**Kick-off: reception robot for outpatient clinics**

A group of clinics wants an upright, armless robot that meets patients at the entrance. It shows eyes on a face screen, asks check-in questions on a chest touch screen, and drives itself to the next visitor. The group's own technicians will look after it. We build 40 a year. This is a mid-priced product: cost matters, but so does a friendly, clean appearance.

**Size and use**
- At most 650 mm across, also while turning on the spot, 1,350 mm high and 45 kg.
- The centre of the lit touch screen is 600 to 850 mm above the floor, for wheelchair users.
- It carries the clinics' existing open-frame touch computer, 236 × 162 × 9 mm.
- It drives at 0.35 m/s or more on level floor and climbs 1:12 ramps.
- It keeps driving with a 6 mm dip under one wheel.

**Safety**
- It stays upright under a 40 N push at the top of the head, from any side.
- If it runs into someone, the contact force stays below 300 N.
- The emergency stop follows ISO 13850 and works without software.
- Without power it holds itself on the ramp, yet staff can release it and wheel it by hand.

**Power**
- 24 V, about 50 W on average, five hours on a charge.
- It charges from the clinics' 29.4 V, 4 A chargers.

**Care**
- Indoor use, wiped daily with disinfectant. The large outer surfaces have no joint lines across them.
- Wheels and batteries can be changed without taking off the head or body covers.

The maker is a small equipment builder. It has no laminating shop, and this volume will not repay steel moulds.

The designer's answer:

**Load cases**

My mass budget is 35 kg, though the pieces may add up to 38. I use the lighter figure for tipping (343 N) and the heavier one for strength and climbing (373 N). A 1:12 ramp asks 373 × 0.083 = 31 N, or 1.24 Nm at each of two 160 mm wheels.

**1. Turning inside its own circle without tipping**

Two driven wheels stand on the middle line, 430 mm apart, so the robot turns about its own axis. Driven wheels at the rear would swing the front outside the body's circle.

Four casters stand near the rim. With their trail at its worst, the nearest tipping edge is 170 mm from the axis, so a push at the top tips a rigid robot at 343 × 170 / 1,208 = 48 N. One caster in front and one behind would bring that edge to 143 mm and the push to 41 N, which leaves nothing for lean.

**2. Keeping both driven wheels on an uneven floor**

Six rigid wheels would leave a driven wheel hanging over a dip. Springing the casters instead would make the body rock whenever someone taps the screen. One beam for both driven wheels would let a bump under one unload the other. So each driven wheel has its own trailing arm, 130 mm long, and its own spring.

- The wheel can drop 10.5 mm and rise 8 mm.
- The spring gives 2.7 N/mm × 15 mm = 41 N. With about 27 N of the arm's own weight, the wheel carries 68 N.
- In a 6 mm dip 52 N remains, and the ramp then needs a friction of 15.5 / 52 = 0.30.

Each arm is clamped to a 12 mm shaft of tempered 42CrMo4 in two bushes, 52 mm apart. Standing, the tilting moment is 68 × 71 + 41 × 26 = 5.9 Nm, or 113 N on a bush. With the whole robot on one wheel, the spring pressed to 62 N and 60 N across the tyre, it is 373 × 71 + 62 × 26 + 60 × 63 = 32 Nm, and the shaft sees 31,900 / 170 = 188 MPa. One milled block holds both pivots and so keeps the wheels in line.

The arm also props a pushed robot, so its clamp on the shaft must not gape under those 32 Nm. A C45 shaft with its M10 nut at 20 Nm would start to gape at about 9 kN × 3.6 mm = 32 Nm, with no margin. The stronger steel lets the nut be tightened to 40 Nm, which gives 18 kN × 3.6 mm = 65 Nm, twice the worst case. The thread's 7.7 mm neck then sees 18,000 / 46.6 = 386 MPa, and about 550 MPa with half the nut's torque as twist, against a yield strength of 750 MPa.

**3. Climbing and holding**

Each gearmotor gives 0.09 Nm × 53 × 0.72 = 3.4 Nm against the 1.24 Nm needed. At 51 rpm the robot runs at 0.43 m/s, and the controller holds it to 0.4. The spring-applied brake gives about 0.1 × 53 = 5 Nm a wheel, and a button at the back releases it while it is held, as long as the main switch is on and the batteries have some charge.

The gearhead should not carry the wheel. A jaw coupling drives a separate 12 mm axle in two 6001 bearings. The hub is dished, so the outer bearing sits 6 mm from the middle of the tread.

**4. Five hours of energy, placed low**

Five hours at 50 W is 250 Wh. Two sealed 12 V, 17 Ah lead-acid batteries hold 408 Wh and weigh 11 kg, close to the floor. A lithium pack about 7 kg lighter would bring the tipping push to 275 × 170 / 1,208 = 39 N before any lean, so I would have to add ballast. The batteries rise through wells in the base plate on their own floors.

**5. Touching people gently**

The whole base ring is the bumper. It stands on four rubber mounts, 14 N/mm together, and has 20 mm of stroke. Range sensors alone would miss things, and a thin contact strip has no room to stop in.

At 0.4 m/s the robot carries ½ × 38 × 0.4² = 3.0 J. Mounts and tyres together should absorb that in about 18 mm, at 14 × 18 = 252 N. So the ring stands 20 mm proud of the skirt. At 13 mm, something tall that was not ranged would meet the skirt late in a stop from full speed. Within 1 m of anything it ranges, and backward, it runs at 0.2 m/s.

**6. Seamless covers without laminating or steel moulds**

Head, torso, belt and skirt are rotationally moulded in PA6, 3.5 mm thick, then routed open and painted. Vacuum-formed halves would put a joint line down each cover.

Such shells are not accurate enough to carry screens. A bolted frame of 20 × 20 mm profile carries screens, boards and shells, and the moulded shells lap each other with at least 2 mm of gap. Each screen's cradle stands on a frame bracket by four 12 mm bosses, which pass 20 mm shell holes in soft grommets. A finger on the screen pushes the frame.

**7. A stop that needs no software**

Two red buttons stand on yellow collars, one at the nape, 845 mm up, and one in front beside the chest screen, 700 mm up. With the first alone, someone in front would have to reach round the robot; the second is within a seated person's reach. Either opens the motor relay and a transistor in series with it, and drops the brakes. Only the reset button restarts the drives. The charging socket's break contact does the same, so the robot can't drive off on its lead.

**8. Leads that move**

Leads rise through 32 mm grommets in the waist deck and neck plate, and the battery leads have one to themselves. Motor leads hang in slack bows for the swing, and the ring's leads for its stroke. Service-panel leads are looped so that the panel comes 120 mm out.

**Making**
- Shells: one mould each for head, torso, belt and skirt. Recesses flare outward to release. Base ring: ABS, vacuum formed over a drafted drum.
- Hatches, pads, ears, cradles and sensor holders: printed PA12, which needs no tooling. Logo window: printed clear resin.
- Base plate, bumper hoop and axle beams: laser-cut 6061. Brackets and panels: laser-cut 5052 or DC01 sheet, bent where needed.
- Drive blocks, arms and pivot block: milled 6061. Hubs, axles and pivot shafts: turned.
- Frame: sawn profile with tapped ends.
- Bought: gearmotors, couplings, bearings, tyres, casters, batteries, screens, sensors and switches.

**Assembly and service**
1. Build both arms on the bench and slide them into the pivot block.
2. Fit straps, pivot block, springs, casters and switches to the base plate.
3. Erect the lower frame, waist deck, upper frame, boards and harness.
4. Lower the skirt; fit wheels, base ring, batteries and hatches.
5. Lower belt and torso; fit both stop buttons, chest screen and service panel.
6. Fit the head plate, head, ears and face screen.

Both jobs need the robot on a service stand. For a wheel change, eight screws and three plugs free the base ring downward; then the hatch and the axle's end screw come off, and the wheel slides out through a 180 mm notch. A battery comes down after both hatches, its leads and four screws. The upper covers stay on.

**Check against the brief**
- Width 592 of 650 mm, also when turning; height 1,208 of 1,350 mm: met.
- Mass: met by estimate, 35 to 38 of 45 kg; to be weighed.
- Touch screen centre at 714 mm, within 600 to 850: met. Existing computer: met on size, with 0.4 mm round it; the clinics must confirm its 12 V supply and its sockets' places.
- Speed 0.4 m/s against 0.35: met. Ramp: met on torque, 3.4 Nm against 1.24 Nm; grip to be tested.
- 6 mm dip: met for a driven wheel, with 10.5 mm of travel and 52 N left. A caster carrying 52 N needs 52 × 0.86 = 45 N to climb a sharp edge, or a friction of 45 / 136 = 0.33: to be tested.
- 40 N push: to be tested. The rigid figure is 48 N, and lean takes some of it. Because each wheel is sprung by itself, a caster that trails inward can already lift at (343 − 136) × 61 / 1,208 = 10 N from the side. I took that lean for grip. With an arm at its full 8 mm rise it comes to 8 / (215 − 61) = 0.052, and 40 N then holds if the centre of gravity lies below (170 − 40 × 1,208 / 343) / 0.052 = 560 mm. That must be weighed before the push test; if it lies higher, the arms must stop sooner, and the casters then lift sooner at a ramp's top. The robot is no support to lean on, but patients will try, so a label under the touch screen warns them not to.
- Contact below 300 N: to be tested. The sum gives 252 N at the ring. Something tall would meet the skirt only after 20 mm, and the robot stops in 18.
- Emergency stop: works without software, from front and back; the ISO 13850 assessment is to be done.
- Holding without power: met on torque, 5 Nm against 1.24 Nm; grip to be tested. Hand release: missed when the batteries are flat, since the brakes need 24 V to lift. The motors need brakes with hand levers, both pulled by one self-returning handle at the back. That costs more, and the levers must rise above the motors, since the batteries stand only 11 mm beside them. Their room, the force on the handle and the way of its pull past the swinging arms have to be worked out. The model that follows has none of this, and the robot can't be released without it.
- 24 V, 50 W, five hours: met on capacity, 250 Wh of about 408 × 0.85 = 347 at the five-hour rate; ageing and the real draw to be tested. Charger: its 4 A and 14.7 V a battery suit charging, but not holding a full battery. The clinics must say whether it steps down; if not, the robot needs a cut-off.
- No joint lines across the large shells: met, though the wheel hatches show their edges on the skirt, and the shoulder pads theirs on the torso. Each mould's parting line must be sanded flush before painting. Paint against disinfectant: to be tested. Alcohol can craze acrylic, so both screen frames need another plastic unless the clinics' disinfectant has none.
- Wheel and battery change: met, since only base ring and hatches come off. The service stand isn't in the model yet; it must let a battery down by 220 mm.
- Cost: not costed; moulds, pieces and bought parts have to be priced.

One more weak spot remains. The motor bridges have no heat sink and bear their 2.7 A limit only for short peaks. Their heat must be worked out before release, and they need heat sinks or a limit that drops after a peak.

design.py (build123d, millimetres) builds the pieces and their assembly, and ends with product, the parts list, where each made piece names the folder of its shop programs. Its other words: bodies: what moves as one, the first standing still; joins: how the copies of a body hold; joints: a tree, each at 0 in the pose drawn; stops: copies that meet at the end of a range; rolls: how it runs on the floor; springs: their two ends; cables: drawn only; order: each copy with the way it comes from, and how far; show: about six seconds of the product at work; along: threaded on before the wire is fixed; yearly: how many are made in a year; spec: the ratings, loads, sizes and flows of such a product; drives: what moves each axis. Part 1 of 4:

FILE: design.py
"""Armless healthcare reception robot on two driven wheels. It faces -Y; its left is +X."""

import functools
import math

from build123d import *


# ---------------------------------------------------------------- sizes: the skin
WALL = 3.5
CORNER_R, RIDGE_R, FLOOR_R = 7, 6, 3  # a shell's ends, a recess's mouth, a recess's floor
GAP = 0.4  # between printed and cut pieces
SHELL_GAP = 2  # at least, where a moulded shell laps another piece
BOND = 0.15  # glue line under a trim
# Outlines as (radius, height), from the bottom up.
HEAD = ((127, 880), (139, 899), (161, 947), (176, 1018), (164, 1084), (143, 1123), (112, 1161), (66, 1193), (0, 1208))
TORSO = ((196, 450), (216, 480), (230, 535), (236, 615), (227, 700), (210, 762), (186, 812), (159, 852), (132, 899), (121, 920))
SKIRT = ((276, 60), (276, 100), (273, 160), (265, 220), (252, 285), (235, 345), (212, 402), (201, 425))
BELT = ((240, 350), (234, 366), (218, 405), (213, 438), (215, 462), (223, 480), (231, 496))
HEAD_FLOOR, NECK_Z = 886, 899  # as moulded, as trimmed
TORSO_FLOOR, TORSO_TOP = 464, 912
SKIRT_FLOOR, SKIRT_TOP = 106, 412
BELT_FLOOR, BELT_LOW, BELT_HIGH, BELT_ROOF = 354, 405, 480, 492
NECK_HOLE_D, WAIST_HOLE_D, SKIRT_HOLE_D, HEM_HOLE_D = 186, 372, 330, 496
HEM_NOTCH = 180  # behind each hatch, for the wheel to pass
# Recesses as (distance of the floor from the axis, middle height, width, height, flare of width and height over 100).
FACE_RECESS = (86, 1057, 183, 128, 8, 12)
CHEST_RECESS = (110, 686, 248, 238, 10, 8)
BACK_RECESS = (165, 660, 180, 248, 12, 12)
BACK_WINDOW = (144, 228, 10)  # width, height, corner
CAMERA_Z, CAMERA_HOLE_D = 835, 16
MIC_Z, MIC_SLOT = 852, (30, 3)
MIC_SAW_D, MIC_SAW_Y = 40, 171  # the slot is sawn, so its ends are square
LOBE_W, LOBE_LOW, LOBE_BLEND = 136, 366, 16
BUCKLE_Z, BUCKLE, BUCKLE_W, BUCKLE_RISE = 418, (132, 102), 11, 5  # the raised oval rim round the lobe
LOGO_Z, LOGO_WINDOW = 426, (60, 34, 6)
RING_R, RING_LOW, RING_TOP, RING_WALL, RING_EDGE, RING_DRAFT, RING_HOLE_D = 292.5, 40, 103, 2.4, 5, 3, 540  # 20 proud of the skirt
LAMPS, LAMP_Z, LAMP_D, LAMP_HOLE_D = 52, 73, 5, 6
# Half of a wheel hatch's arch, as (half width, height), and the opening under it.
HATCH = ((168, 106), (148, 186), (120, 266), (88, 331), (54, 378), (0, 397))
HATCH_RISE, HATCH_WALL, HATCH_RIM = 5.5, 2, 7
OPENING_LOW, OPENING_HALF, OPENING_TOP, OPENING_R, OPENING_CORNER = 128, 140, 368, 56, 14
HATCH_LIP, HATCH_PLAY, HATCH_TAPER, HATCH_DEPTH = 3, 1, 2, 7
HATCH_TURN, HATCH_SLIDE, HOOK_REACH, HOOK_PLAY, HOOK_H, HOOK_HEIGHTS = 1.6, 8, 4, 0.8, 24, (170, 290)
HATCH_SCREW, HATCH_SEAT = (32, 124), 3  # the screw's angle from the hatch's middle, and its height
GRIP_AT, GRIP, GRIP_DEPTH, GRIP_UNDERCUT = (98, 164), (20, 46), 12, 8
BELT_PAD, BELT_PAD_Z = (30, 15, 3), 386
# A shoulder pad as (height, half width, rise over the torso); it lies on the rear flank.
PAD = ((520, 70, 5), (600, 80, 4), (680, 84, 6), (750, 80, 12), (815, 73, 18), (855, 65, 20), (886, 60, 14))
PAD_ANGLE, PAD_WALL, PAD_PEGS, PEG_D = 125, 2, (620, 720), 12
EAR_Y, EAR_Z, EAR_D, EAR_SEAM, EAR_OUT, EAR_EDGE, EAR_HOLE_D = -10, 1013, 96, 186, 204, 7, 50
STOP_Z, COLLAR_HOLE_D, STOP_COLLAR_D, COLLAR_RISE, COLLAR_T = 845, 50, 64, 3, 6  # the stop button on the nape
FRONT_STOP_ANGLE, FRONT_STOP_Z = 55, 700  # the one beside the chest screen
FACE_Y, BEZEL, FACE_LIT, BEZEL_SCREW_PITCH = 116, (180, 124), (142, 106), (167, 111)
CHEST_Y, SURROUND, CHEST_LIT, CHEST_LIT_Z = 140, (244, 228), (214, 134), 714
ACRYLIC = 3
SILL_H, SILL_TOP_OUT, SILL_LOW_OUT, KEY_Z, KEY_D = 36, 14, 21, 593, 7
LEAN_LABEL, LEAN_LABEL_Z = (150, 14, 0.2), 634  # on the chest surround, between range sensor and screen
LAMP_ANGLES = [360 * k / LAMPS for k in range(LAMPS)]


def corners(a, b):
    """The four corners of a pattern a by b."""
    return [(i * a / 2, j * b / 2) for i in (-1, 1) for j in (-1, 1)]


def polar(radius, angle, across=0):
    """The spot at that angle from the front toward the robot's left, moved across the radius."""
    a = math.radians(angle)
    return radius * math.sin(a) + across * math.cos(a), across * math.sin(a) - radius * math.cos(a)


# ---------------------------------------------------------------- sizes: the inside
CLEAR = {2.5: 2.9, 3: 3.4, 4: 4.5, 5: 5.5, 6: 6.6}  # clearance holes
PITCH = {2.5: 0.45, 3: 0.5, 4: 0.7, 5: 0.8, 6: 1, 8: 1.25, 10: 1.5}
PILOT_D, PILOT_DEPTH = 2.3, 10  # for a 2.9 tapping screw
CLINCH_D, STANDOFF_D, STANDOFF_H = {4: 5.4, 5: 6.4}, 4.2, 10
PANEL_T, BRACKET_T, STRAP_T, BOARD_T = 3, 2, 2, 1.6
LEAD_IN = 0.5
# Base plate
BASE_LOW, BASE_T = 40, 5
BASE_CORNER_R, EDGE_BREAK, MOUTH_BREAK = 2, 0.4, 0.2  # corners, edges and tapped mouths, which a hand reaches from below
BASE_TOP = BASE_LOW + BASE_T
BUMPER_TRAVEL = 27  # from the base ring's wall to the plate's edge; its stroke takes 20 of it
BASE_R = round(RING_R - RING_WALL + (RING_TOP - BASE_TOP) * math.tan(math.radians(RING_DRAFT))) - BUMPER_TRAVEL
NOTCHES, CASTER_HOLE_D, CASTER_MOUTH, LEAD_HOLE_D, LEAD_BORE = ((134, 116), (187, 172)), 90, 60, 9, 7  # each notch as (from x, width)
# Drives, measured along the axle from the robot's middle
WHEEL_D, WHEEL_W, TRACK, RIM_D, DISH_D, WEB_T = 160, 40, 430, 126, 114, 16
AXLE_Z, WHEEL_IN, WHEEL_OUT = WHEEL_D / 2, (TRACK - WHEEL_W) / 2, (TRACK + WHEEL_W) / 2
TYRE_BORE = 123  # stretched onto the rim
WEB_HOLES = (24, [polar(38, 60 * k + 30) for k in range(6)])
MOTOR_X, MOTOR_PILOT_D, MOTOR_SHAFT_D, MOTOR_SHAFT_L, MOTOR_LENGTH = 141, 25, 12, 24, 137
MOTOR_SOCKETS, MOTOR_SOCKET_OUT = {"motor": 113, "encoder": 124}, 27  # behind the flange, and from the axis
MOTOR_SCREWS = [polar(17.5, 45 + 90 * k) for k in range(4)]  # 42 mm gearhead flange: four M4 on 35
MOTOR_PLATE_T, SPIGOT_H, PLATE_SCREWS = 6, 2, corners(43, 43)
BLOCK_X, BLOCK_L, BLOCK_W, FOOT_W, FOOT_T = MOTOR_X + MOTOR_PLATE_T, 66, 56, 88, 12
BLOCK_END, BLOCK_DROP = BLOCK_X + BLOCK_L, 30
CHAMBER_D, CHAMBER_L, SHOULDER_D, KEY_WINDOW = 44, 39, 24, (21, 34, 12)  # the window's middle, length and width
FOOT_SCREWS, FOOT_DOWELS, DOWEL_D = [(w * 36, s) for w in (-1, 1) for s in (8, 36)], [(-36, 22), (36, 22)], 6
DOWEL_HOLE_D = 5.97  # in an axle beam, where the dowels are pressed in
AXLE_D, BEARING_D, BEARING_W, SPACER_L, SPACER_BORE = 12, 28, 8, 8, 12.1  # bearing 6001 in a 28 H7 seat
JOURNAL_D = AXLE_D + 0.006  # ground to k6
STACK_L, END_FLOAT = 2 * BEARING_W + SPACER_L, 0.2
SEAT_L = STACK_L + END_FLOAT  # the cap doesn't clamp the outer rings, so no preload passes the balls
CAP_W, CAP_HOLE_D, CAP_SCREWS = 48, 22, corners(34, 34)
COUPLING_L, COUPLING_D, HUB_L, HUB_SLIT = 34, 25, 14, 1
COUPLING_X = MOTOR_X + MOTOR_SHAFT_L - HUB_L
CLAMP_OUT, CLAMP_SEAT, CLAMPS = 9, 3.5, (6, COUPLING_L - 6)  # a hub's screw from the axis, its head from the slit, and both along the coupling
AXLE_X, COLLAR_D, SLIP = COUPLING_X + COUPLING_L - HUB_L, 16, 0.03
DOWEL_SLOT = (DOWEL_D + 1, DOWEL_D + SLIP)  # length and width, for a drive block's second dowel
WEB_X = WHEEL_OUT - WEB_T
AXLE_END = WHEEL_OUT - 0.5
SHIM_T, CLIP_T, GROOVE_D = 1, 1.1, 9  # DIN 6799 clip
SHIM_X = BLOCK_END - STACK_L - SHIM_T
KEY_W, KEY_L, KEY_SINK, KEYWAY_TO, KEY_X = 4, 12, 2.5, 7.8, WEB_X + 7.5  # DIN 6885 key
COUPLING_KEYS = (COUPLING_X + HUB_L / 2, AXLE_X + HUB_L / 2)  # in the motor's shaft, and in the axle
END_WASHER_D = 22
# Swing axle, in two halves: each drive has its own beam and spring, and its motor plate reaches forward to its own pivot
BEAM_LOW, BEAM_T, BEAM_W, BEAM_START, BEAM_END = AXLE_Z + BLOCK_DROP, 10, 44, 100, WHEEL_IN - 2
BEAM_TOP = BEAM_LOW + BEAM_T
ARM_L, PIVOT_DROP, STOP_ARM, STOP_SLOT_W = 130, 17, 30, 10.4  # a long arm on a low pivot, so that the tyres' push hardly lifts the body
PIVOT_Z, ARM_END_R = AXLE_Z - PIVOT_DROP, BLOCK_W / 2 - PIVOT_DROP
SWING_DOWN, SWING_UP = 4.6, 3.5  # degrees: the wheels drop 10.5 and rise 8
STOP_PIN_D, STOP_PIN_L, STOP_THREAD_L, STOP_HEAD = 10, 10, 13, (16, 7)  # ISO 7379 shoulder screw, M8
PIVOT_D, BUSH_D, BUSH_L, BUSH_FLANGE, PIVOT_PLAY = 12, 14, 9, (20, 1), 0.2  # the play is at each end
# The pivot block, across from the robot's middle and backward from the pivots' axis
PIVOT_BLOCK_H, PIVOT_CORNER_R, RIB_FRONT, RIB_BACK = 30, 6.5, -25, -17
BARREL_IN, BARREL_OUT, BARREL_BACK, BARREL_BEVEL = 76, 136, 9, (28, 12)  # its back clears a post, and its bevel a caster's bridge
LEG_X, LEG_T, LEG_START, LEG_END = MOTOR_X - 1.5, 15, 14, 54
PIVOT_BLOCK_SCREWS, PIVOT_BLOCK_THREAD = [(way * x, y) for way in (1, -1) for x, y in ((95, -16), (LEG_X - LEG_T / 2, 45))], 18
# The pivot shaft, measured outward from the motor plate's inner face
PIVOT_COLLAR_D, PIVOT_FLATS, PIVOT_COLLAR_T = 22, 19, MOTOR_X - BARREL_OUT - BUSH_FLANGE[1] - PIVOT_PLAY
PIVOT_GROOVE, PIVOT_TAIL, PIVOT_TIP = BARREL_IN - BUSH_FLANGE[1] - PIVOT_PLAY - SHIM_T - MOTOR_X, -72, 21
PIVOT_SPIGOT_L, PIVOT_THREAD, PIVOT_RELIEF = 4.5, 10, (7.7, 3)  # the relief's diameter and width
PIVOT_WASHER = (20, 10.5, 2)  # ISO 7089 M10
SPRING_X, SPRING_D, SPRING_WIRE, SPRING_COILS, SPRING_FREE, SPRING_FITTED = 118, 30, 2.5, 7, 55, 40  # 2.7 N/mm, 41 N as fitted: the casters keep five eighths of the weight
SEAT_D, SEAT_T, SEAT_H, SEAT_FLOOR = 32, 2, 10, 4
SPRING_LOW = BEAM_TOP + SEAT_T
YOKE_W, YOKE_LEG, YOKE_END, YOKE_SCREW_Y, YOKE_Z = 30, 30, 54, 44, SPRING_LOW + SPRING_FITTED + SEAT_T
# Casters, near the rim but clear of the base ring's stroke
CASTER_ANGLES, CASTER_R = (22, 338, 158, 202), 222
CASTER_H, CASTER_TRAIL, ROLLER_D, ROLLER_W, STEM_D, STEM_L = 70, 22, 50, 20, 10, 16
BRIDGE_R, BRIDGE_W, BRIDGE_LEG, BRIDGE_END, BRIDGE_SCREWS = 215, 50, 46.5, 68, corners(120, 32)
# Batteries, the usual 12 V 17 Ah block or one 1 oversize; each rises on its floor, from below, through a well into its strap
BATTERY, BATTERY_Y, BATTERY_PLAY, TERMINAL, BATTERY_WELL = (181, 77, 167), 72, 0.7, (78, 26, 165), (187, 92)
BATTERY_FLOOR, FLOOR_SCREWS = (216, 62), corners(200, 44)
LIP_L, LIP_H, LIP_LEAN = 170, 20, 8
STRAP_W, STRAP_END, STRAP_SCREW_X, FOAM_L, FOAM_X, FOAM_T, FOAM_FITTED = 25, 112, 104, 20, 76, 8, 5.5
FUSE_AT, FUSE_BODY, FUSE_EARS = (0, -38), (44, 14, 22), (-28, 28)
# Frame of 20 x 20 profile with a 6 slot and an M5 core
PROFILE, PROFILE_CORE, END_THREAD = 20, 4.2, 14
PROFILE_SLOT = ((3.1, 10), (3.1, 8.2), (5.5, 8.2), (5.5, 6.6), (2.8, 3.9))
LOWER_POST, UPPER_POST, LOWER_RAILS, UPPER_RAILS = 110, 60, (352, 384), (515, 850)
DECK_R, DECK_TOP, DECK_VENT_D = 198, SKIRT_TOP - WALL, 70
DECK_LOW = DECK_TOP - PANEL_T
NECK_PLATE_R, NECK_PLATE_FRONT, NECK_PLATE_TOP = 116, 100, TORSO_TOP - WALL
NECK_PLATE_LOW = NECK_PLATE_TOP - PANEL_T
MASTS, HEAD_PLATE_TOP = [(-35, EAR_Y), (35, EAR_Y)], 1120
HEAD_PLATE_X, HEAD_PLATE_W, EAR_SCREWS = 121, 60, [polar(15, 120 * k) for k in range(3)]
GROMMET_D, GROMMET_BORE, DECK_GROMMETS, NECK_GROMMET = 32, 26, [(138, 30), (-138, 30), (-92, 75)], (0, 40)  # the third takes the battery leads alone
WASHER_D, WASHER_T, CLIP_LOOP, CLIP_HEIGHTS = 15, 1.2, 8, (150, 330)  # DIN 9021 M5 washer; cable clips
VESA, SCREEN_CABLE_D = 75, 30  # VESA 75 display mount; an HDMI plug passes the hole's bush
BOSS_D, BOSS_H, BOSS_HOLE_D = 12, WALL + 2 * SHELL_GAP, 20  # a cradle stands on its bracket by four bosses, which pass the shell in soft grommets
SHELL_CABLE_D = SCREEN_CABLE_D + 6
ADJUST = 3  # each way, in the slots by which the belt's brackets are set to it
SKIRT_ANGLES, SKIRT_SCREW_R = [30 + 60 * k for k in range(6)], 178
SKIRT_SCREWS = [polar(SKIRT_SCREW_R, angle) for angle in SKIRT_ANGLES]
NECK_SCREWS = [polar(105, angle) for angle in (60, 120, 240, 300)]
HEM_ANGLES, HEM_R, HEM_W, HEM_FOOT_SCREWS = (48, 132, 228, 312), HEM_HOLE_D / 2 - 1, 20, (-16, -27)
BELT_ANGLES, BELT_SCREW_Z, BELT_BRACKET_W = (150, 210), 444, 16
# Sensors and bumper round the rim
SONAR_ANGLES, SONAR_R, SONAR_D, SONAR_L, SONAR_Z, SONAR_HOLE_D = (-36, -12, 12, 36, 168, 192), 290, 16, 23, 58, 20
SONAR_SOCKET, HOLDER_WALL = (10, 5, 8), 2.5
FLOOR_ANGLES, FLOOR_SENSOR, FLOOR_EYE_D = (-72, -22, 22, 72, 108, 158, 202, 252), (12, 18, 21), 7
SENSOR_R, SENSOR_FLANGE, SENSOR_SCREWS = 276, (12, 40, 3), (-15, 15)
MOUNT_ANGLES, MOUNT_R, MOUNT_D, MOUNT_H, MOUNT_STUD, MOUNT_NOTCH = (60, 120, 240, 300), 248, 25, 40, 10, 32
HOOP_LOW, HOOP_INNER, HOOP_LUG_W = BASE_LOW + MOUNT_H, RING_HOLE_D / 2, 26
RING_TAB, TAB_SCREWS = (28, 72), (-27, 27)
SWITCH, SWITCH_SCREWS = (15.9, 27.8, 10.3), ((5.15, -11.1), (-5.15, 11.1))  # V3 microswitch
SWITCHES, SWITCH_R, SWITCH_Y = tuple(zip(CASTER_ANGLES, (-1, 1, 1, -1))), 214, -27  # each as (its caster's angle, way up)
PADDLE_ANGLE, LEAF_GAP, LEAF_T = 6, 0.5, 0.4
# Boards and their panels
SIDE_PANEL_Z, SIDE_PANEL_H, SIDE_PANEL_SCREWS = 290, 100, corners(2 * LOWER_POST, 70)
BRACE_H, DRIVERS_AT = 48, [(44, 13), (-44, 13)]
DRIVER_BOARD, DRIVER_SCREWS = (80, 64), corners(70, 54)
DRIVER_SOCKETS = {"power": (24, -14), "signals": (-12, 25), "motor": (24, 8), "encoder": (-20, -25)}
REAR_PANEL_Z, REAR_PANEL_H, REAR_PANEL_SCREWS, REAR_WINDOW = 682, 310, corners(2 * UPPER_POST, 280), (707, 70, 16)
CONTROL_Z, CONTROL_BOARD = 622, (104, 150)
CONTROL_SCREWS = [*corners(94, 140), (-47, 0), (47, 0)]
CONTROL_SOCKETS = {
    "left power": (-35, -60), "right power": (-21, -60), "supply": (0, -62), "charger": (-37, -42), "stop": (-37, -29),
    "reset": (-43, -18), "release": (-30, -18), "left signals": (-31, -7), "right signals": (-31, 4), "front bumper": (-39, 16), "rear bumper": (-39, 27),
    "amplifier": (40, -24), "eye display": (40, -13), "tablet": (24, -13),
    "front sensors": (39, 10), "rear sensors": (39, 21), "range sensor": (39, 32), "ring lamps": (42, 43), "logo": (42, 53), "fan": (32, 66),
    "home key": (-2, 69), "computer": (16, 65), "USB": (-50, 52),
}
COMPUTER_X, COMPUTER_Z, COMPUTER = 15, 746, (85, 56)  # its HDMI, supply and sound sockets look up
COMPUTER_SCREWS = [(x - 10, y) for x, y in corners(58, 49)]  # the usual 85 x 56 card
COMPUTER_PLUGS, PLUG_L, USB_PLUG_L = {"supply": -31, "HDMI": -16, "sound": 11}, 26, 35
AMPLIFIER_X, AMPLIFIER, AMPLIFIER_SCREWS = -48, (32, 52), [(0, -22), (0, 22)]
LOGO_BOARD, LOGO_BOARD_Y, LOGO_SCREWS, LOGO_SOCKET = (80, 24), 193, [(-35, 0), (35, 0)], (0, 0)
# Screens, camera, ears and service panel
CHEST_BRACKET_H, CHEST_BRACKET_SCREWS, DISPLAY_W = 100, (-35, 35), 100
CRADLE_FLOOR, SCREEN_PLAY, TABLET, TABLET_Z, EYE_DISPLAY = 2.5, 0.3, (236, 162, 9), 709, (154, 119, 7)
SCREEN_BOARD_X, SCREEN_BOARD_T, SCREEN_PLUG = 42, 10, (25, 21)  # a screen's sockets look sideways, and their plugs lie flat behind it
SURROUND_SCREWS, RANGE_Z, RANGE_D = [(x, y) for x in (-116, 116) for y in (-68, 109)], 617, 7
SILL_PEGS, SILL_PEG_D = [(-90, 0), (90, 0)], 5
CAMERA_Y, CAMERA_SCREWS, LENS_D = 142, [(-13, 0), (13, 0)], 14
SPEAKER_D, SPEAKER_T, EAR_WALL, EAR_FLOOR, EAR_BEAD = 50, 3, 2.5, 4, 0.8
SERVICE_PANEL, SERVICE_SCREWS, BONDED_NUT_D = (172, 242), corners(158, 190), 6
STOP_HOLE_D = 22.3  # IEC 60947-5-1 panel hole
CONTROLS = {"Main switch": ((45, 0), 16), "Reset button": ((0, 0), 12), "Release button": ((0, 70), 12), "Fuse holder": ((-45, 0), 12), "Charging socket": ((-45, -60), 12)}
FAN_AT, FAN_W, FAN_T = (24, -65), 60, 15
FAN_SCREWS = [(FAN_AT[0] + x, FAN_AT[1] + y) for x, y in corners(50, 50)]


# ---------------------------------------------------------------- helpers
def around(angle, radius=0, z=0):
    """A place at that angle from the front toward the robot's left: its X points outward, its Z up."""
    return Rot(0, 0, angle - 90) * Pos(radius, 0, z)


def front(y, z=0, x=0):
    """A plane that looks forward, y ahead of the axis."""
    return Plane((x, -y, z), x_dir=(1, 0, 0), z_dir=(0, -1, 0))


def back(y, z=0, x=0):
    """A plane that looks backward, y behind the axis."""
    return Plane((x, y, z), x_dir=(-1, 0, 0), z_dir=(0, 1, 0))


def side(x, y=0, z=0):
    """A plane that looks along +X."""
    return Plane((x, y, z), x_dir=(0, 1, 0), z_dir=(1, 0, 0))


def flanks(x, y, z):
    """Planes on the left and the right that look outward, both at the same y."""
    return [Plane((way * x, y, z), x_dir=(0, way, 0), z_dir=(way, 0, 0)) for way in (1, -1)]


def bore(plane, spots, d, depth):
    """Cylinders that reach from a plane to the depth behind it: holes, or pegs."""
    return [plane * Pos(*spot, -depth) * Rot(0, 0, 90) * Solid.make_cylinder(d / 2, depth) for spot in spots]


def through(holes):
    """Cutters that pass well through a shell's wall, for holes as (plane, spots, diameter, depth)."""
    return [cutter for plane, spots, d, depth in holes for cutter in bore(plane.offset(30), spots, d, depth + 60)]


def tapped(plane, spots, d, depth):
    """Blind tapped holes: the thread at its major diameter, and the core drilled three pitches deeper."""
    return [thread + core for thread, core in zip(bore(plane, spots, d, depth), bore(plane, spots, d - PITCH[d], depth + 3 * PITCH[d]))]


@functools.cache
def outline(rows, inset=0):
    """The smooth line through rows of (radius, height), moved inward by inset."""
    points = [Vector(*row) for row in rows]
    closed = rows[-1][0] == 0
    line = Edge.make_spline(points, tangents=[(points[1] - points[0]).normalized(), Vector(-1, 0)] if closed else None, scale=False)
    if not inset:
        return line
    steps = [k / 30 for k in range(31)]
    return Edge.make_spline([line @ s + (line % s).rotate(Axis.Z, 90) * inset for s in steps], tangents=[line % 0, line % 1], scale=False)


def radius_at(rows, z, inset=0):
    """A shell's radius at a height."""
    line, low, high = outline(rows, inset), 0, 1
    for _ in range(24):
        middle = (low + high) / 2
        low, high = (middle, high) if (line @ middle).Y < z else (low, middle)
    return (line @ low).X


@functools.cache
def turned(rows, inset=0):
    """The solid that an outline sweeps about the upright axis."""
    line = outline(rows, inset)
    with BuildPart() as body:
        with BuildSketch(Plane.XZ.rotated((0, 0, 50))):
            with BuildLine():
                add(line)
                top = [(0, (line @ 1).Y)] if rows[-1][0] else []
                Polyline(line @ 1, *top, (0, (line @ 0).Y), line @ 0)
            make_face()
        revolve(axis=Axis.Z)
    return body.part


@functools.cache
def moulded(rows, floor, roof, recesses=(), inset=0):
    """A shell's closed body as it fills its mould; with inset, the room inside it."""
    with BuildPart() as body:
        add(turned(rows, inset))
        split(bisect_by=Plane.XY.offset(floor + inset))
        if roof:
            split(bisect_by=Plane.XY.offset(roof - inset), keep=Keep.BOTTOM)
        fillet([e for f in body.faces().filter_by(Plane.XY) for e in f.edges()], CORNER_R - inset)
        for facing, (y, z, width, height, flare_w, flare_h) in recesses:
            for depth in (0, 140):
                with BuildSketch(facing(y - inset + depth, z)):
                    flare = (depth - inset) / 100
                    RectangleRounded(width + 2 * inset + flare_w * flare, height + 2 * inset + flare_h * flare, 8 + inset)
            loft(mode=Mode.SUBTRACT)
            floor_face = body.faces().sort_by_distance(facing(y - inset, z).origin)[0]
            fillet(floor_face.edges(), FLOOR_R + inset)
            skin = body.faces().sort_by(SortBy.AREA)[-1]
            inside = lambda p: abs(p.X) < width / 2 + 25 and abs(p.Y) < height / 2 + 20 and p.Z > 0
            mouth = [e for e in skin.edges() if all(inside(facing(y, z).to_local_coords(e @ s)) for s in (0, 0.5, 1))]
            fillet(mouth, RIDGE_R - inset)
    return body.part


HEAD_BODY = (HEAD, HEAD_FLOOR, None, ((front, FACE_RECESS),))
TORSO_BODY = (TORSO, TORSO_FLOOR, TORSO_TOP, ((front, CHEST_RECESS), (back, BACK_RECESS)))
SKIRT_BODY = (SKIRT, SKIRT_FLOOR, SKIRT_TOP, ())
BELT_BODY = (BELT, BELT_FLOOR, BELT_ROOF, ())


def hollow(body):
    return moulded(*body) - moulded(*body, WALL)


def wheel_opening(grow=0):
    """The opening in the skirt over a wheel, in (y, z)."""
    with BuildSketch() as opening:
        with Locations((0, OPENING_TOP - OPENING_R)):
            Circle(OPENING_R + grow)
        centre = Vector(0, OPENING_TOP - OPENING_R)
        foot = Vector(OPENING_HALF - OPENING_CORNER, OPENING_LOW + OPENING_CORNER)
        run = centre - foot
        out = run.normalized().rotate(Axis.Z, -90 - math.degrees(math.asin((OPENING_R - OPENING_CORNER) / run.length)))
        right = [foot - Vector(0, OPENING_CORNER + grow), foot + out * (OPENING_CORNER + grow), centre + out * (OPENING_R + grow)]
        Polygon(*right, *[(-p.X, p.Y) for p in right[::-1]], align=None)
        with Locations(foot, (-foot.X, foot.Y)):
            Circle(OPENING_CORNER + grow)
    return opening.sketch


def belt_front():
    """What stays of the belt, in (x, z): the band, and the round lobe that hangs from it."""
    drop = BELT_LOW - LOBE_LOW
    radius = (LOBE_W**2 / 4 + drop**2) / (2 * drop)
    with BuildSketch() as shape:
        with Locations((0, LOBE_LOW + radius)):
            Circle(radius)
        split(bisect_by=Plane.XZ.offset(-BELT_LOW - 1))
        with Locations((0, BELT_LOW)):
            Rectangle(520, BELT_ROOF - BELT_LOW + 10, align=(Align.CENTER, Align.MIN))
        fillet([v for v in shape.vertices() if abs(v.X) < LOBE_W and abs(v.Y - BELT_LOW) < 0.01], LOBE_BLEND)
    return shape.sketch


def ring_body(inset=0, low=RING_LOW):
    """The drafted drum over which the base ring is formed."""
    lean = math.tan(math.radians(RING_DRAFT))
    with BuildPart() as drum:
        with BuildSketch(Plane.YZ) as half:
            top = RING_TOP - inset
            Polygon((0, low), (RING_R - inset + (RING_TOP - low) * lean, low), (RING_R - inset + inset * lean, top), (0, top), align=None)
            fillet(half.vertices().group_by(Axis.Y)[-1].sort_by(Axis.X)[-1], RING_EDGE - inset)
        revolve(axis=Axis.Z)
    return drum.part


def ring_radius(z, inset=0):
    return RING_R - inset + (RING_TOP - z) * math.tan(math.radians(RING_DRAFT))


def radial(angle, radius, z):
    """A plane that looks outward at that angle from the front."""
    return Plane(around(angle, radius, z) * side(0).location)


def on_skin(rows, angle, z, inset=0):
    """A plane that touches a shell at that angle and height, and looks outward."""
    slope = (radius_at(rows, z - 1, inset) - radius_at(rows, z + 1, inset)) / 2
    return Plane(radial(angle, radius_at(rows, z, inset), z).location * Rot(-math.degrees(math.atan(slope)), 0, 0))


NAPE = on_skin(TORSO, 180, STOP_Z)
FRONT_STOP = on_skin(TORSO, FRONT_STOP_ANGLE, FRONT_STOP_Z)
HATCH_SEATS = [on_skin(SKIRT, middle + HATCH_SCREW[0], HATCH_SCREW[1]) for middle in (90, -90)]


# ---------------------------------------------------------------- shells
def head_holes():
    """Jig-drilled holes as (plane, spots, diameter, depth)."""
    floor = front(FACE_RECESS[0], FACE_RECESS[1])
    ears = [(Plane((way * 180, EAR_Y, EAR_Z), z_dir=(way, 0, 0)), [(0, 0)], EAR_HOLE_D, 20) for way in (1, -1)]
    return [(floor, corners(VESA, VESA), BOSS_HOLE_D, 8), (floor, [(0, 0)], SHELL_CABLE_D, 8), *ears]


def make_head_shell():
    with BuildPart() as shell:
        add(hollow(HEAD_BODY))
        split(bisect_by=Plane.XY.offset(NECK_Z))
        add(through(head_holes()), mode=Mode.SUBTRACT)
    return shell.part


def torso_holes():
    """Jig-drilled holes as (plane, spots, diameter, depth)."""
    chest, rear = front(CHEST_RECESS[0], CHEST_RECESS[1]), back(BACK_RECESS[0], BACK_RECESS[1])
    pegs = [(radial(way * PAD_ANGLE, radius_at(TORSO, z) + 3, z), [(0, 0)], PEG_D, 11) for way in (1, -1) for z in PAD_PEGS]
    return [
        (front(radius_at(TORSO, CAMERA_Z) + 7, CAMERA_Z), [(0, 0)], CAMERA_HOLE_D, 20),
        (chest, corners(VESA, VESA), BOSS_HOLE_D, 8),
        (chest, [(0, 0)], SHELL_CABLE_D, 8),
        (rear, SERVICE_SCREWS, BONDED_NUT_D, 8),
        (Plane.XY.offset(TORSO_TOP), NECK_SCREWS, CLEAR[5], 8),
        (NAPE.offset(1), [(0, 0)], COLLAR_HOLE_D, 8),
        (FRONT_STOP.offset(1), [(0, 0)], COLLAR_HOLE_D, 8),
        *pegs,
    ]


def make_torso_shell():
    with BuildPart() as shell:
        add(hollow(TORSO_BODY))
        add(bore(Plane.XY.offset(TORSO_TOP), [(0, 0)], NECK_HOLE_D, 6), mode=Mode.SUBTRACT)
        add(bore(Plane.XY.offset(TORSO_FLOOR + 6), [(0, 0)], WAIST_HOLE_D, 6), mode=Mode.SUBTRACT)
        with BuildSketch(back(BACK_RECESS[0], BACK_RECESS[1])):
            RectangleRounded(*BACK_WINDOW)
        extrude(amount=-6, mode=Mode.SUBTRACT)
        add(bore(Plane.XY.offset(MIC_Z + MIC_SLOT[1] / 2), [(0, -MIC_SAW_Y)], MIC_SAW_D, MIC_SLOT[1]), mode=Mode.SUBTRACT)
        add(through(torso_holes()), mode=Mode.SUBTRACT)
    return shell.part


def skirt_holes():
    """Jig-drilled holes as (plane, spots, diameter, depth)."""
    nuts = [(seat.offset(1), [(0, 0)], BONDED_NUT_D, 8) for seat in HATCH_SEATS]
    return [(Plane.XY.offset(SKIRT_TOP), SKIRT_SCREWS, CLEAR[5], 8), *nuts]


def make_skirt():
    """Ends above the base ring, which slides under it; what stays of its floor keeps the hem round. With ring and hatch off, a wheel slides out."""
    with BuildPart() as shell:
        add(hollow(SKIRT_BODY))
        add(through(skirt_holes()), mode=Mode.SUBTRACT)
        add(bore(Plane.XY.offset(SKIRT_FLOOR + 6), [(0, 0)], HEM_HOLE_D, 6), mode=Mode.SUBTRACT)
        add(bore(Plane.XY.offset(SKIRT_TOP), [(0, 0)], SKIRT_HOLE_D, 6), mode=Mode.SUBTRACT)
        with BuildSketch(Plane.YZ):
            add(wheel_opening())
            with Locations((0, OPENING_LOW)):
                Rectangle(HEM_NOTCH, 2 * (OPENING_LOW - RING_TOP))
        extrude(amount=300, both=True, mode=Mode.SUBTRACT)
    return shell.part


def belt_holes():
    """Jig-drilled holes as (plane, spots, diameter, depth)."""
    return [(radial(angle, radius_at(BELT, BELT_SCREW_Z) + 1, BELT_SCREW_Z), [(0, 0)], CLEAR[4], 8) for angle in BELT_ANGLES]


def make_belt():
    with BuildPart() as belt:
        add(hollow(BELT_BODY))
        split(bisect_by=Plane.XY.offset(BELT_HIGH), keep=Keep.BOTTOM)
        with BuildSketch(Plane.XZ):
            add(belt_front())
        extrude(amount=260, both=True, mode=Mode.INTERSECT)
        with Locations((0, 0, BELT_LOW)):
            Box(520, 260, 60, align=(Align.CENTER, Align.MIN, Align.MAX), mode=Mode.SUBTRACT)
        with BuildSketch(front(190, LOGO_Z)):
            RectangleRounded(*LOGO_WINDOW)
        extrude(amount=40, mode=Mode.SUBTRACT)
        add(through(belt_holes()), mode=Mode.SUBTRACT)
    return belt.part


def make_buckle_rim():
    """A rounded oval bead, bonded on the belt round its lobe."""
    with BuildPart() as rim:
        with BuildSketch(front(180, BUCKLE_Z)):
            Ellipse(BUCKLE[0] / 2, BUCKLE[1] / 2)
            Ellipse(BUCKLE[0] / 2 - BUCKLE_W, BUCKLE[1] / 2 - BUCKLE_W, mode=Mode.SUBTRACT)
        extrude(amount=70)
        add(turned(BELT, -BUCKLE_RISE), mode=Mode.INTERSECT)
        fillet(rim.faces().sort_by(Axis.Y)[0].edges(), BUCKLE_RISE - 1)
        add(turned(BELT, -BOND), mode=Mode.SUBTRACT)
    return rim.part


def make_logo_window():
    """Flush in the belt, with a flange that is bonded behind it."""
    width, height, corner = LOGO_WINDOW
    with BuildPart() as flange:
        with BuildSketch(front(190, LOGO_Z)):
            RectangleRounded(width + 22, height + 3, corner)
        extrude(amount=40)
        add(turned(BELT, WALL + BOND), mode=Mode.INTERSECT)
    with BuildPart() as window:
        with BuildSketch(front(190, LOGO_Z)):
            RectangleRounded(width - GAP, height - GAP, corner)
        extrude(amount=40)
        add(turned(BELT), mode=Mode.INTERSECT)
        add(flange.part)
        add(turned(BELT, WALL + 2), mode=Mode.SUBTRACT)
        with BuildSketch(front(LOGO_BOARD_Y, LOGO_Z)):  # bosses for the lamp board
            with Locations(*LOGO_SCREWS):
                Circle(4)
        extrude(amount=12.5)
        add(bore(back(-LOGO_BOARD_Y, LOGO_Z), LOGO_SCREWS, 2.4, 10), mode=Mode.SUBTRACT)
    return window.part


def ring_holes():
    lamps = [(radial(angle, ring_radius(LAMP_Z) + 1, LAMP_Z), [(0, 0)], LAMP_HOLE_D, 7) for angle in LAMP_ANGLES]
    sonars = [(radial(angle, ring_radius(SONAR_Z) + 1, SONAR_Z), [(0, 0)], SONAR_HOLE_D, 7) for angle in SONAR_ANGLES]
    return lamps + sonars


def make_base_ring():
    with BuildPart() as ring:
        add(ring_body())
        add(ring_body(RING_WALL), mode=Mode.SUBTRACT)
        add(bore(Plane.XY.offset(RING_TOP), [(0, 0)], RING_HOLE_D, 10), mode=Mode.SUBTRACT)
        add([hole for holes in ring_holes() for hole in bore(*holes)], mode=Mode.SUBTRACT)
    return ring.part


def hatch_arch(inset=0):
    """A wheel hatch's outline in (y, z)."""
    half = [(y - inset * (k < len(HATCH) - 1), z + inset * ((k == 0) - (k == len(HATCH) - 1) - (k == len(HATCH) - 2) / 2)) for k, (y, z) in enumerate(HATCH)]
    with BuildSketch() as arch:
        with BuildLine():
            Spline(*half, *[(-y, z) for y, z in half[-2::-1]])
            Line((-half[0][0], half[0][1]), half[0])
        make_face()
        fillet(arch.vertices(), 5)
    return arch.sketch


def lip_outline(inset=0):
    """A hatch's lip in (y, z): it fits the opening both when shut and when slid back."""
    with BuildSketch() as shape:
        add(wheel_opening(-HATCH_PLAY - inset))
        with Locations((-HATCH_SLIDE, 0)):
            add(wheel_opening(-HATCH_PLAY - inset), mode=Mode.INTERSECT)
    return shape.sketch


def make_wheel_hatch():
    """A shallow blister whose rim lies on the skirt. A tapered lip leads it in; it slides forward until two hooks lie behind the skirt, and a sunk screw locks it."""
    under_skin, seat = turned(SKIRT, HATCH_WALL / 2 - HATCH_RISE), HATCH_SEATS[0]
    with BuildPart() as lip:
        with BuildSketch(side(180)):
            add(lip_outline())
        extrude(amount=120)
        add(under_skin, mode=Mode.INTERSECT)
        add(turned(SKIRT, HATCH_DEPTH), mode=Mode.SUBTRACT)
        chamfer(lip.faces().sort_by(SortBy.AREA)[-2].edges(), HATCH_TAPER)
        with BuildSketch(side(180)):
            add(lip_outline(HATCH_LIP))
        extrude(amount=120, mode=Mode.SUBTRACT)
    with BuildPart() as hooks:
        with BuildSketch(side(180)):
            add(wheel_opening(HOOK_REACH))
            add(wheel_opening(-HATCH_PLAY - HATCH_LIP - 1), mode=Mode.SUBTRACT)
            with Locations(*[(0, z) for z in HOOK_HEIGHTS]):
                Rectangle(OPENING_HALF + 10, HOOK_H, align=(Align.MAX, Align.CENTER), mode=Mode.INTERSECT)
        extrude(amount=120)
        add(turned(SKIRT, WALL + HOOK_PLAY), mode=Mode.INTERSECT)
        add(turned(SKIRT, HATCH_DEPTH + 0.5), mode=Mode.SUBTRACT)
    cups = []
    for wall in (HATCH_WALL, 0):  # a finger pocket, undercut toward the front
        with BuildPart() as cup:
            with BuildSketch(side(180, GRIP_AT[0] - GRIP_UNDERCUT / 2, GRIP_AT[1])):
                RectangleRounded(GRIP[0] + GRIP_UNDERCUT + 2 * wall, GRIP[1] + 2 * wall, 5 + wall)
            extrude(amount=120)
            add(turned(SKIRT, HATCH_WALL - HATCH_RISE - wall / 2), mode=Mode.INTERSECT)
            add(turned(SKIRT, GRIP_DEPTH + wall), mode=Mode.SUBTRACT)
        cups.append(cup.part)
    with BuildPart() as room:
        with BuildSketch(side(180)):
            add(hatch_arch(HATCH_RIM))
        extrude(amount=120)
        add(turned(SKIRT, HATCH_WALL - HATCH_RISE), mode=Mode.INTERSECT)
    with BuildPart() as hatch:
        with BuildSketch(side(170)):
            add(hatch_arch())
        extrude(amount=130)
        add(turned(SKIRT, -HATCH_RISE), mode=Mode.INTERSECT)
        fillet(hatch.faces().sort_by(Axis.X)[-1].edges(), 3)
        add(turned(SKIRT, -BOND), mode=Mode.SUBTRACT)
        add(room.part, mode=Mode.SUBTRACT)
        add([lip.part, hooks.part, cups[0]])
        add(cups[1], mode=Mode.SUBTRACT)
        with BuildSketch(side(radius_at(SKIRT, GRIP_AT[1]) - 20, *GRIP_AT)):
            RectangleRounded(GRIP[0] - 1, GRIP[1] - 1, 5)
        extrude(amount=30, mode=Mode.SUBTRACT)
        add(bore(seat.offset(HATCH_RISE - 1), [(0, 0)], 13, HATCH_RISE - 1))  # the screw's boss
        add(bore(seat.offset(10), [(0, 0)], 8.4, 10 - HATCH_SEAT) + bore(seat.offset(10), [(0, 0)], CLEAR[5], 10), mode=Mode.SUBTRACT)
    return hatch.part


def stop_collar(seat):
    """The yellow ground of a stop button: a flat seat on the curved torso, bonded into its hole."""
    top = seat.offset(COLLAR_RISE)
    with BuildPart() as collar:
        add(bore(top, [(0, 0)], STOP_COLLAR_D, 10))
        chamfer(collar.faces().sort_by_distance(top.origin)[0].edges(), 1)
        add(turned(TORSO, -BOND), mode=Mode.SUBTRACT)
        add(bore(top, [(0, 0)], COLLAR_HOLE_D - GAP, COLLAR_T))
        add(bore(top, [(0, 0)], STOP_HOLE_D, COLLAR_T), mode=Mode.SUBTRACT)
    return collar.part


def make_stop_collar():
    return stop_collar(NAPE)


def make_front_stop_collar():
    return stop_collar(FRONT_STOP)


@functools.cache
def cushion(inset=0):
    """A shoulder pad's body on +X: level ellipses that stand on the torso's flank and close toward both ends."""
    low, high = PAD[0][0] + 2 * inset, PAD[-1][0] - 2 * inset
    sections = []
    for k in range(25):
        turn = math.radians(6 + 168 * k / 24)
        z, full = (low + high) / 2 - (high - low) / 2 * math.cos(turn), math.sin(turn) ** 0.6
        half = max(radius_at(tuple((w, h) for h, w, _ in PAD), z) * full - 1.5 * inset, 4)
        rise = radius_at(tuple((r, h) for h, _, r in PAD), z) * full
        flank = radius_at(TORSO, z)
        chord = math.sqrt(flank**2 - half**2) - 0.5
        sections.append(Wire([Edge.make_ellipse(flank + rise - chord - 1.1 * inset, half, Plane((chord, 0, z), x_dir=(-1, 0, 0), z_dir=(0, 0, 1)))]))
    return Solid.make_loft(sections)


def make_shoulder_pad():
    with BuildPart() as pad:
        add(cushion())
        add(cushion(PAD_WALL), mode=Mode.SUBTRACT)
        add(turned(TORSO, -BOND), mode=Mode.SUBTRACT)
        for z in PAD_PEGS:
            rise = radius_at(tuple((r, h) for h, _, r in PAD), z)
            add(bore(side(radius_at(TORSO, z) + rise - 1.5, 0, z), [(0, 0)], PEG_D - GAP, rise + 2))
    return pad.part


# ---------------------------------------------------------------- screens and ears; each cradle stands clear of its recess's floor
def window_plate(size, lit, lit_y, screws):
    with BuildPart() as plate:
        with BuildSketch():
            RectangleRounded(*size, 2)
            with Locations((0, lit_y)):
                Rectangle(*lit, mode=Mode.SUBTRACT)
            with Locations(*screws):
                Circle(CLEAR[3] / 2, mode=Mode.SUBTRACT)
        extrude(amount=ACRYLIC)
    return plate.part


BEZEL_SCREWS = corners(*BEZEL_SCREW_PITCH)


def make_face_bezel():
    return window_plate(BEZEL, FACE_LIT, 0, BEZEL_SCREWS)


SILL_Y = SILL_H / 2 - SURROUND[1] / 2  # the sill's middle, from the surround's
KEY_Y, RANGE_Y = KEY_Z - CHEST_RECESS[1], RANGE_Z - CHEST_RECESS[1]


def make_chest_surround():
    with BuildPart() as plate:
        add(window_plate(SURROUND, CHEST_LIT, CHEST_LIT_Z - CHEST_RECESS[1], SURROUND_SCREWS))
        top = Plane.XY.offset(ACRYLIC)
        add(bore(top, [(x, SILL_Y) for x, _ in SILL_PEGS], SILL_PEG_D, ACRYLIC), mode=Mode.SUBTRACT)
        add(bore(top, [(0, KEY_Y)], KEY_D, ACRYLIC) + bore(top, [(0, RANGE_Y)], RANGE_D, ACRYLIC), mode=Mode.SUBTRACT)
    return plate.part


def make_chest_sill():
    """The sloping ledge under the screen, hollow from behind, with the home key in its middle."""
    low, high, wall = SILL_Y - SILL_H / 2, SILL_Y + SILL_H / 2, 3
    with BuildPart() as sill:
        with BuildSketch(Plane.YZ) as section:
            Polygon((low, 0), (high, 0), (high, SILL_TOP_OUT), (low, SILL_LOW_OUT), align=None)
            fillet(section.vertices().filter_by(lambda v: v.Y > 1), 2)
        extrude(amount=SURROUND[0] / 2, both=True)
        with BuildSketch():
            with Locations((0, SILL_Y)):
                Rectangle(SURROUND[0] - 2 * wall, SILL_H - 2 * wall)
                with Locations(*SILL_PEGS, (0, KEY_Y - SILL_Y)):
                    Rectangle(12, SILL_H, mode=Mode.SUBTRACT)
        extrude(amount=SILL_TOP_OUT - 2, mode=Mode.SUBTRACT)
        add(bore(Plane.XY, [(x, SILL_Y) for x, _ in SILL_PEGS], SILL_PEG_D - GAP, ACRYLIC - 0.5))
        add(bore(Plane.XY.offset(SILL_LOW_OUT), [(0, KEY_Y)], KEY_D, SILL_LOW_OUT), mode=Mode.SUBTRACT)
    return sill.part

def cradle(size, depth, screen, screen_y, ledge, screws):
    """A black tray in which a screen lies on a ledge, shut in by the frame that is screwed over it."""
    with BuildPart() as tray:
        with BuildSketch():
            RectangleRounded(size[0] - 2, size[1] - 1, 4)
        extrude(amount=depth)
        chamfer(tray.faces().sort_by(Axis.Z)[0].edges(), 2)
        with BuildSketch(Plane.XY.offset(depth)):
            with Locations((0, screen_y)):
                Rectangle(screen[0] + 2 * GAP, screen[1] + 2 * GAP)
        extrude(amount=-screen[2] - SCREEN_PLAY, mode=Mode.SUBTRACT)
        with BuildSketch(Plane.XY.offset(CRADLE_FLOOR)):
            with Locations((0, screen_y)):
                RectangleRounded(screen[0] - 2 * ledge, screen[1] - 2 * ledge, 4)
        extrude(amount=depth, mode=Mode.SUBTRACT)
        add(bore(Plane.XY, corners(VESA, VESA), BOSS_D, BOSS_H))
        chamfer(tray.edges().group_by(Axis.Z)[0], 1)
        floor = Plane.XY.offset(CRADLE_FLOOR)
        add(bore(floor, corners(VESA, VESA), CLEAR[4], CRADLE_FLOOR + BOSS_H) + bore(floor, [(0, 0)], SCREEN_CABLE_D, CRADLE_FLOOR), mode=Mode.SUBTRACT)
        add(bore(Plane.XY.offset(depth), screws, PILOT_D, PILOT_DEPTH), mode=Mode.SUBTRACT)
    return tray.part


FACE_BACK, CHEST_BACK = FACE_RECESS[0] + SHELL_GAP, CHEST_RECESS[0] + SHELL_GAP
FACE_DEPTH, CHEST_DEPTH = FACE_Y - ACRYLIC - FACE_BACK, CHEST_Y - ACRYLIC - CHEST_BACK
TABLET_Y, TABLET_LEDGE = TABLET_Z - CHEST_RECESS[1], 5


def make_face_cradle():
    return cradle(BEZEL, FACE_DEPTH, EYE_DISPLAY, 0, 3, BEZEL_SCREWS)


def make_chest_cradle():
    with BuildPart() as tray:
        add(cradle(SURROUND, CHEST_DEPTH, TABLET, TABLET_Y, TABLET_LEDGE, SURROUND_SCREWS))
        top, bottom = TABLET_Y - TABLET[1] / 2 - 3, 4 - SURROUND[1] / 2
        with BuildSketch(Plane.XY.offset(CRADLE_FLOOR)):  # the room behind the lower band
            with Locations((0, (top + bottom) / 2)):
                RectangleRounded(SURROUND[0] - 24, top - bottom, 3)
        extrude(amount=CHEST_DEPTH, mode=Mode.SUBTRACT)
        with Locations((0, top, CRADLE_FLOOR)):  # way for the leads of home key and range sensor
            Box(12, 24, 8, align=(Align.CENTER, Align.CENTER, Align.MIN), mode=Mode.SUBTRACT)
        with BuildSketch():  # windows that save powder
            with Locations((-80, TABLET_Y), (80, TABLET_Y)):
                RectangleRounded(50, 130, 8)
        extrude(amount=CRADLE_FLOOR, mode=Mode.SUBTRACT)
    return tray.part


def make_camera_holder():
    """Bonded inside the chest, with a bore for the lens and a duct from the slot to the microphone."""
    seat = back(-CAMERA_Y, CAMERA_Z)
    with BuildPart() as holder:
        with BuildSketch(front(CAMERA_Y, CAMERA_Z + 5)):
            RectangleRounded(40, 36, 3)
        extrude(amount=45)
        add(turned(TORSO, WALL + BOND), mode=Mode.INTERSECT)
        with BuildSketch(front(CAMERA_Y, MIC_Z)):
            SlotOverall(MIC_SLOT[0] + 2, MIC_SLOT[1] + 3)
        extrude(amount=30, mode=Mode.SUBTRACT)
        add(bore(seat, [(0, 0)], LENS_D + GAP, 40) + bore(seat, CAMERA_SCREWS, PILOT_D, PILOT_DEPTH), mode=Mode.SUBTRACT)
    return holder.part


def make_left_ear_pod():
    """A drum on the head whose stem passes the shell and is screwed to the head plate; the stem is the speaker's box."""
    mouth, radius = side(EAR_SEAM, EAR_Y, EAR_Z), EAR_D / 2
    with BuildPart() as room:
        with BuildSketch(mouth):
            Circle(radius - EAR_WALL)
            Circle(SPEAKER_D / 2 + 3.5, mode=Mode.SUBTRACT)
        extrude(amount=-30)
        add(turned(HEAD, -SHELL_GAP - EAR_WALL), mode=Mode.SUBTRACT)
    with BuildPart() as pod:
        add(bore(mouth, [(0, 0)], EAR_D, 40))
        chamfer(pod.faces().sort_by(Axis.X)[-1].edges(), 0.8)
        add(turned(HEAD, -SHELL_GAP), mode=Mode.SUBTRACT)
        add(room.part, mode=Mode.SUBTRACT)
        stem = EAR_SEAM - HEAD_PLATE_X
        add(bore(mouth, [(0, 0)], EAR_HOLE_D - GAP, stem))
        chamfer(pod.faces().sort_by(Axis.X)[0].edges(), 1)
        add(bore(mouth, [(0, 0)], EAR_HOLE_D - 2 * EAR_WALL - 1, stem - EAR_FLOOR), mode=Mode.SUBTRACT)
        add(bore(mouth, [(0, 0)], SPEAKER_D + GAP, SPEAKER_T), mode=Mode.SUBTRACT)
        add(bore(mouth.offset(-20), EAR_SCREWS, CLEAR[4], stem) + bore(mouth, [(0, 0)], LEAD_HOLE_D, stem), mode=Mode.SUBTRACT)
        with BuildSketch(mouth.offset(-4)):  # groove for the cap's beads
            Circle(radius - EAR_WALL + EAR_BEAD + 0.2)
            Circle(radius - EAR_WALL - 1, mode=Mode.SUBTRACT)
        extrude(amount=-3.5, mode=Mode.SUBTRACT)
    return pod.part


def make_right_ear_pod():
    with BuildPart() as pod:
        add(mirror(make_left_ear_pod(), about=Plane.YZ, mode=Mode.PRIVATE))
    return pod.part


def make_ear_cap():
    """Snaps into the pod by six fingers, whose ramps let go at about 90 N, and holds the speaker by three posts; the sound leaves by slots below."""
    radius, height = EAR_D / 2, EAR_OUT - EAR_SEAM
    lip = radius - EAR_WALL - 0.2
    with BuildPart() as fingers:
        with BuildSketch(Plane.XZ):
            Polygon((lip - 1.3, 9), (lip - 1.3, -7.2), (lip - 0.4, -7.2), (lip + 0.2 + EAR_BEAD, -5.2), (lip + 0.2 + EAR_BEAD, -4.8),
                    (lip, -3.8), (lip, 6), (lip + 1, 7), (lip + 1, 9), align=None)
        revolve(axis=Axis.Z, revolution_arc=16)
    with BuildPart() as cap:
        with BuildSketch(Plane.XZ) as section:
            Rectangle(radius, height, align=Align.MIN)
            fillet(section.vertices().sort_by_distance((radius, height))[0], EAR_EDGE)
            chamfer(section.vertices().sort_by_distance((radius, 0))[0], 0.8)
            with BuildSketch(mode=Mode.SUBTRACT) as room:
                Rectangle(radius - EAR_WALL + 0.2, height - EAR_WALL, align=Align.MIN)
                fillet(room.vertices().sort_by_distance((radius, height))[0], EAR_EDGE - EAR_WALL)
        revolve(axis=Axis.Z)
        add([fingers.part.rotate(Axis.Z, 52 + 60 * k) for k in range(6)])
        add(bore(Plane.XY.offset(height - 1), [polar(SPEAKER_D / 2 - 1, 60 + 120 * k) for k in range(3)], 5, height - 1))
        with Locations((0, -radius, 6.5)):
            with GridLocations(5, 0, 7, 1):
                Box(3.5, 16, 9, mode=Mode.SUBTRACT)
    return cap.part


# ---------------------------------------------------------------- drives, built with Z along the axle and Y down
def make_drive_block():
    """Holds both bearings in one bore; the jaw coupling takes up what the motor stands out of line."""
    outer, inner, sole = Plane.XY.offset(BLOCK_L), Plane((0, 0, 0), x_dir=(1, 0, 0), z_dir=(0, 0, -1)), Plane.XZ.offset(BLOCK_DROP)
    with BuildPart() as block:
        with BuildSketch():
            with Locations((0, -BLOCK_DROP)):
                Rectangle(BLOCK_W, BLOCK_DROP + BLOCK_W / 2, align=(Align.CENTER, Align.MIN))
                Rectangle(FOOT_W, FOOT_T, align=(Align.CENTER, Align.MIN))
        extrude(amount=BLOCK_L)
        add(bore(outer, [(0, 0)], BEARING_D, SEAT_L) + bore(outer, [(0, 0)], SHOULDER_D, BLOCK_L) + bore(inner, [(0, 0)], CHAMBER_D, CHAMBER_L), mode=Mode.SUBTRACT)
        chamfer([e for z in (0, -1) for e in block.edges().filter_by(GeomType.CIRCLE).group_by(Axis.Z)[z]], LEAD_IN)
        with BuildSketch(Plane.XZ):  # a key reaches the coupling's clamp screws here
            with Locations((CLAMP_OUT, KEY_WINDOW[0])):
                SlotOverall(*KEY_WINDOW[1:], rotation=90)
        extrude(amount=-BLOCK_W, mode=Mode.SUBTRACT)
        add(tapped(outer, CAP_SCREWS, 4, 10) + tapped(inner, PLATE_SCREWS, 5, 12), mode=Mode.SUBTRACT)
        add(bore(sole, FOOT_SCREWS, 6, FOOT_T) + bore(sole, FOOT_DOWELS[:1], DOWEL_D, FOOT_T), mode=Mode.SUBTRACT)
        with BuildSketch(sole):  # the first dowel places the block; the second, in this slot, only keeps it square
            with Locations(FOOT_DOWELS[1]):
                SlotOverall(*DOWEL_SLOT)
        extrude(amount=-FOOT_T, mode=Mode.SUBTRACT)
    return block.part


PIVOT_EYES = [(ARM_L, PIVOT_DROP), (ARM_L, -PIVOT_DROP)]


def arm_outline():
    """The motor plate's square, drawn out along X to the pivot's eyes."""
    with BuildSketch() as arm:
        with Locations((-BLOCK_W / 2, 0)):
            Rectangle(BLOCK_W / 2 + ARM_L + ARM_END_R, BLOCK_W, align=(Align.MIN, Align.CENTER))
        fillet(arm.vertices().group_by(Axis.X)[-1], ARM_END_R)
    return arm.sketch


def stop_slots():
    """An arc about each eye, whose ends meet the stop screw at both ends of the swing."""
    play = math.degrees((STOP_SLOT_W - STOP_PIN_D) / 2 / STOP_ARM)
    with BuildSketch() as slots:
        with BuildLine(mode=Mode.PRIVATE) as middle:
            CenterArc(PIVOT_EYES[0], STOP_ARM, 180 - SWING_UP + play, SWING_UP + SWING_DOWN - 2 * play)
        SlotArc(middle.edge(), STOP_SLOT_W)
        mirror(about=Plane.XZ)
    return slots.sketch


def make_motor_plate():
    """Also its drive's trailing arm. It is symmetric, so one piece serves both sides: each uses the eye and the slot that come to lie below."""
    top = Plane.XY.offset(MOTOR_PLATE_T + SPIGOT_H)
    with BuildPart() as plate:
        with BuildSketch():
            add(arm_outline())
            add(stop_slots(), mode=Mode.SUBTRACT)
        extrude(amount=MOTOR_PLATE_T)
        add(bore(top, [(0, 0)], CHAMBER_D - SLIP, SPIGOT_H))
        add(bore(top, [(0, 0)], MOTOR_PILOT_D, 8) + bore(top, MOTOR_SCREWS, CLEAR[4], 8) + bore(top, PIVOT_EYES, PIVOT_D, 8), mode=Mode.SUBTRACT)
        add(bore(top.offset(-SPIGOT_H), PLATE_SCREWS, CLEAR[5], MOTOR_PLATE_T), mode=Mode.SUBTRACT)
    return plate.part


def lathe_body(*points):
    """A solid of revolution about Z from (radius, z) points."""
    with BuildPart() as body:
        with BuildSketch(Plane.XZ):
            with BuildLine():
                Polyline(*points, close=True)
            make_face()
        revolve(axis=Axis.Z)
    return body.part


def make_axle():
    """Keyed at both ends. The bearings are pressed on over the coupling's end, up to the collar."""
    seat, collar, hub, c = JOURNAL_D / 2, COLLAR_D / 2, (AXLE_D - SLIP) / 2, LEAD_IN
    groove, end = SHIM_X - AXLE_X, AXLE_END - AXLE_X
    with BuildPart() as axle:
        add(lathe_body((0, 0), (hub - c, 0), (hub, c), (hub, groove - CLIP_T - 0.05), (GROOVE_D / 2, groove - CLIP_T - 0.05), (GROOVE_D / 2, groove), (seat, groove),
                       (seat, BLOCK_END - AXLE_X), (collar, BLOCK_END - AXLE_X), (collar, WEB_X - AXLE_X), (hub, WEB_X - AXLE_X), (hub, end - c), (hub - c, end), (0, end)))
        with BuildSketch(Plane.XZ.offset(KEY_SINK - AXLE_D / 2)):
            with Locations((0, COUPLING_KEYS[1] - AXLE_X), (0, KEY_X - AXLE_X)):
                SlotOverall(KEY_L, KEY_W, rotation=90)
        extrude(amount=-KEY_W, mode=Mode.SUBTRACT)
        add(tapped(Plane.XY.offset(end), [(0, 0)], 5, 10), mode=Mode.SUBTRACT)
    return axle.part


def make_pivot_shaft():
    """Its nut clamps the motor plate against the collar, whose flats hold it meanwhile. It turns in two bushes, and a clip keeps it in."""
    r, collar, thread, c = (PIVOT_D - SLIP) / 2, PIVOT_COLLAR_D / 2, PIVOT_THREAD / 2, LEAD_IN
    neck, neck_end, groove_end, tip = PIVOT_RELIEF[0] / 2, PIVOT_SPIGOT_L + PIVOT_RELIEF[1], PIVOT_GROOVE - CLIP_T - 0.05, 2 * LEAD_IN
    with BuildPart() as shaft:
        add(lathe_body((0, PIVOT_TAIL), (r - c, PIVOT_TAIL), (r, PIVOT_TAIL + c), (r, groove_end), (GROOVE_D / 2, groove_end), (GROOVE_D / 2, PIVOT_GROOVE), (r, PIVOT_GROOVE),
                       (r, -PIVOT_COLLAR_T), (collar, -PIVOT_COLLAR_T), (collar, 0), (r, 0), (r, PIVOT_SPIGOT_L - c), (r - c, PIVOT_SPIGOT_L),
                       (neck, PIVOT_SPIGOT_L), (neck, neck_end), (thread, neck_end), (thread, PIVOT_TIP - tip), (thread - tip, PIVOT_TIP), (0, PIVOT_TIP)))
        Box(PIVOT_FLATS, PIVOT_COLLAR_D + 2, -2 * PIVOT_TAIL, mode=Mode.INTERSECT)
    return shaft.part


def tube(outside, inside, length):
    with BuildPart() as ring:
        with BuildSketch():
            Circle(outside / 2)
            Circle(inside / 2, mode=Mode.SUBTRACT)
        extrude(amount=length)
    return ring.part


def make_bearing_spacer():
    """Centred on the axle between the inner rings: the second bearing is pressed home against it."""
    return tube(COLLAR_D, SPACER_BORE, SPACER_L)


def make_bearing_cap():
    with BuildPart() as cap:
        with BuildSketch():
            RectangleRounded(CAP_W, CAP_W, 6)
            Circle(CAP_HOLE_D / 2, mode=Mode.SUBTRACT)
            with Locations(*CAP_SCREWS):
                Circle(CLEAR[4] / 2, mode=Mode.SUBTRACT)
        extrude(amount=BRACKET_T)
    return cap.part


def make_end_washer():
    return tube(END_WASHER_D, CLEAR[5], BRACKET_T)
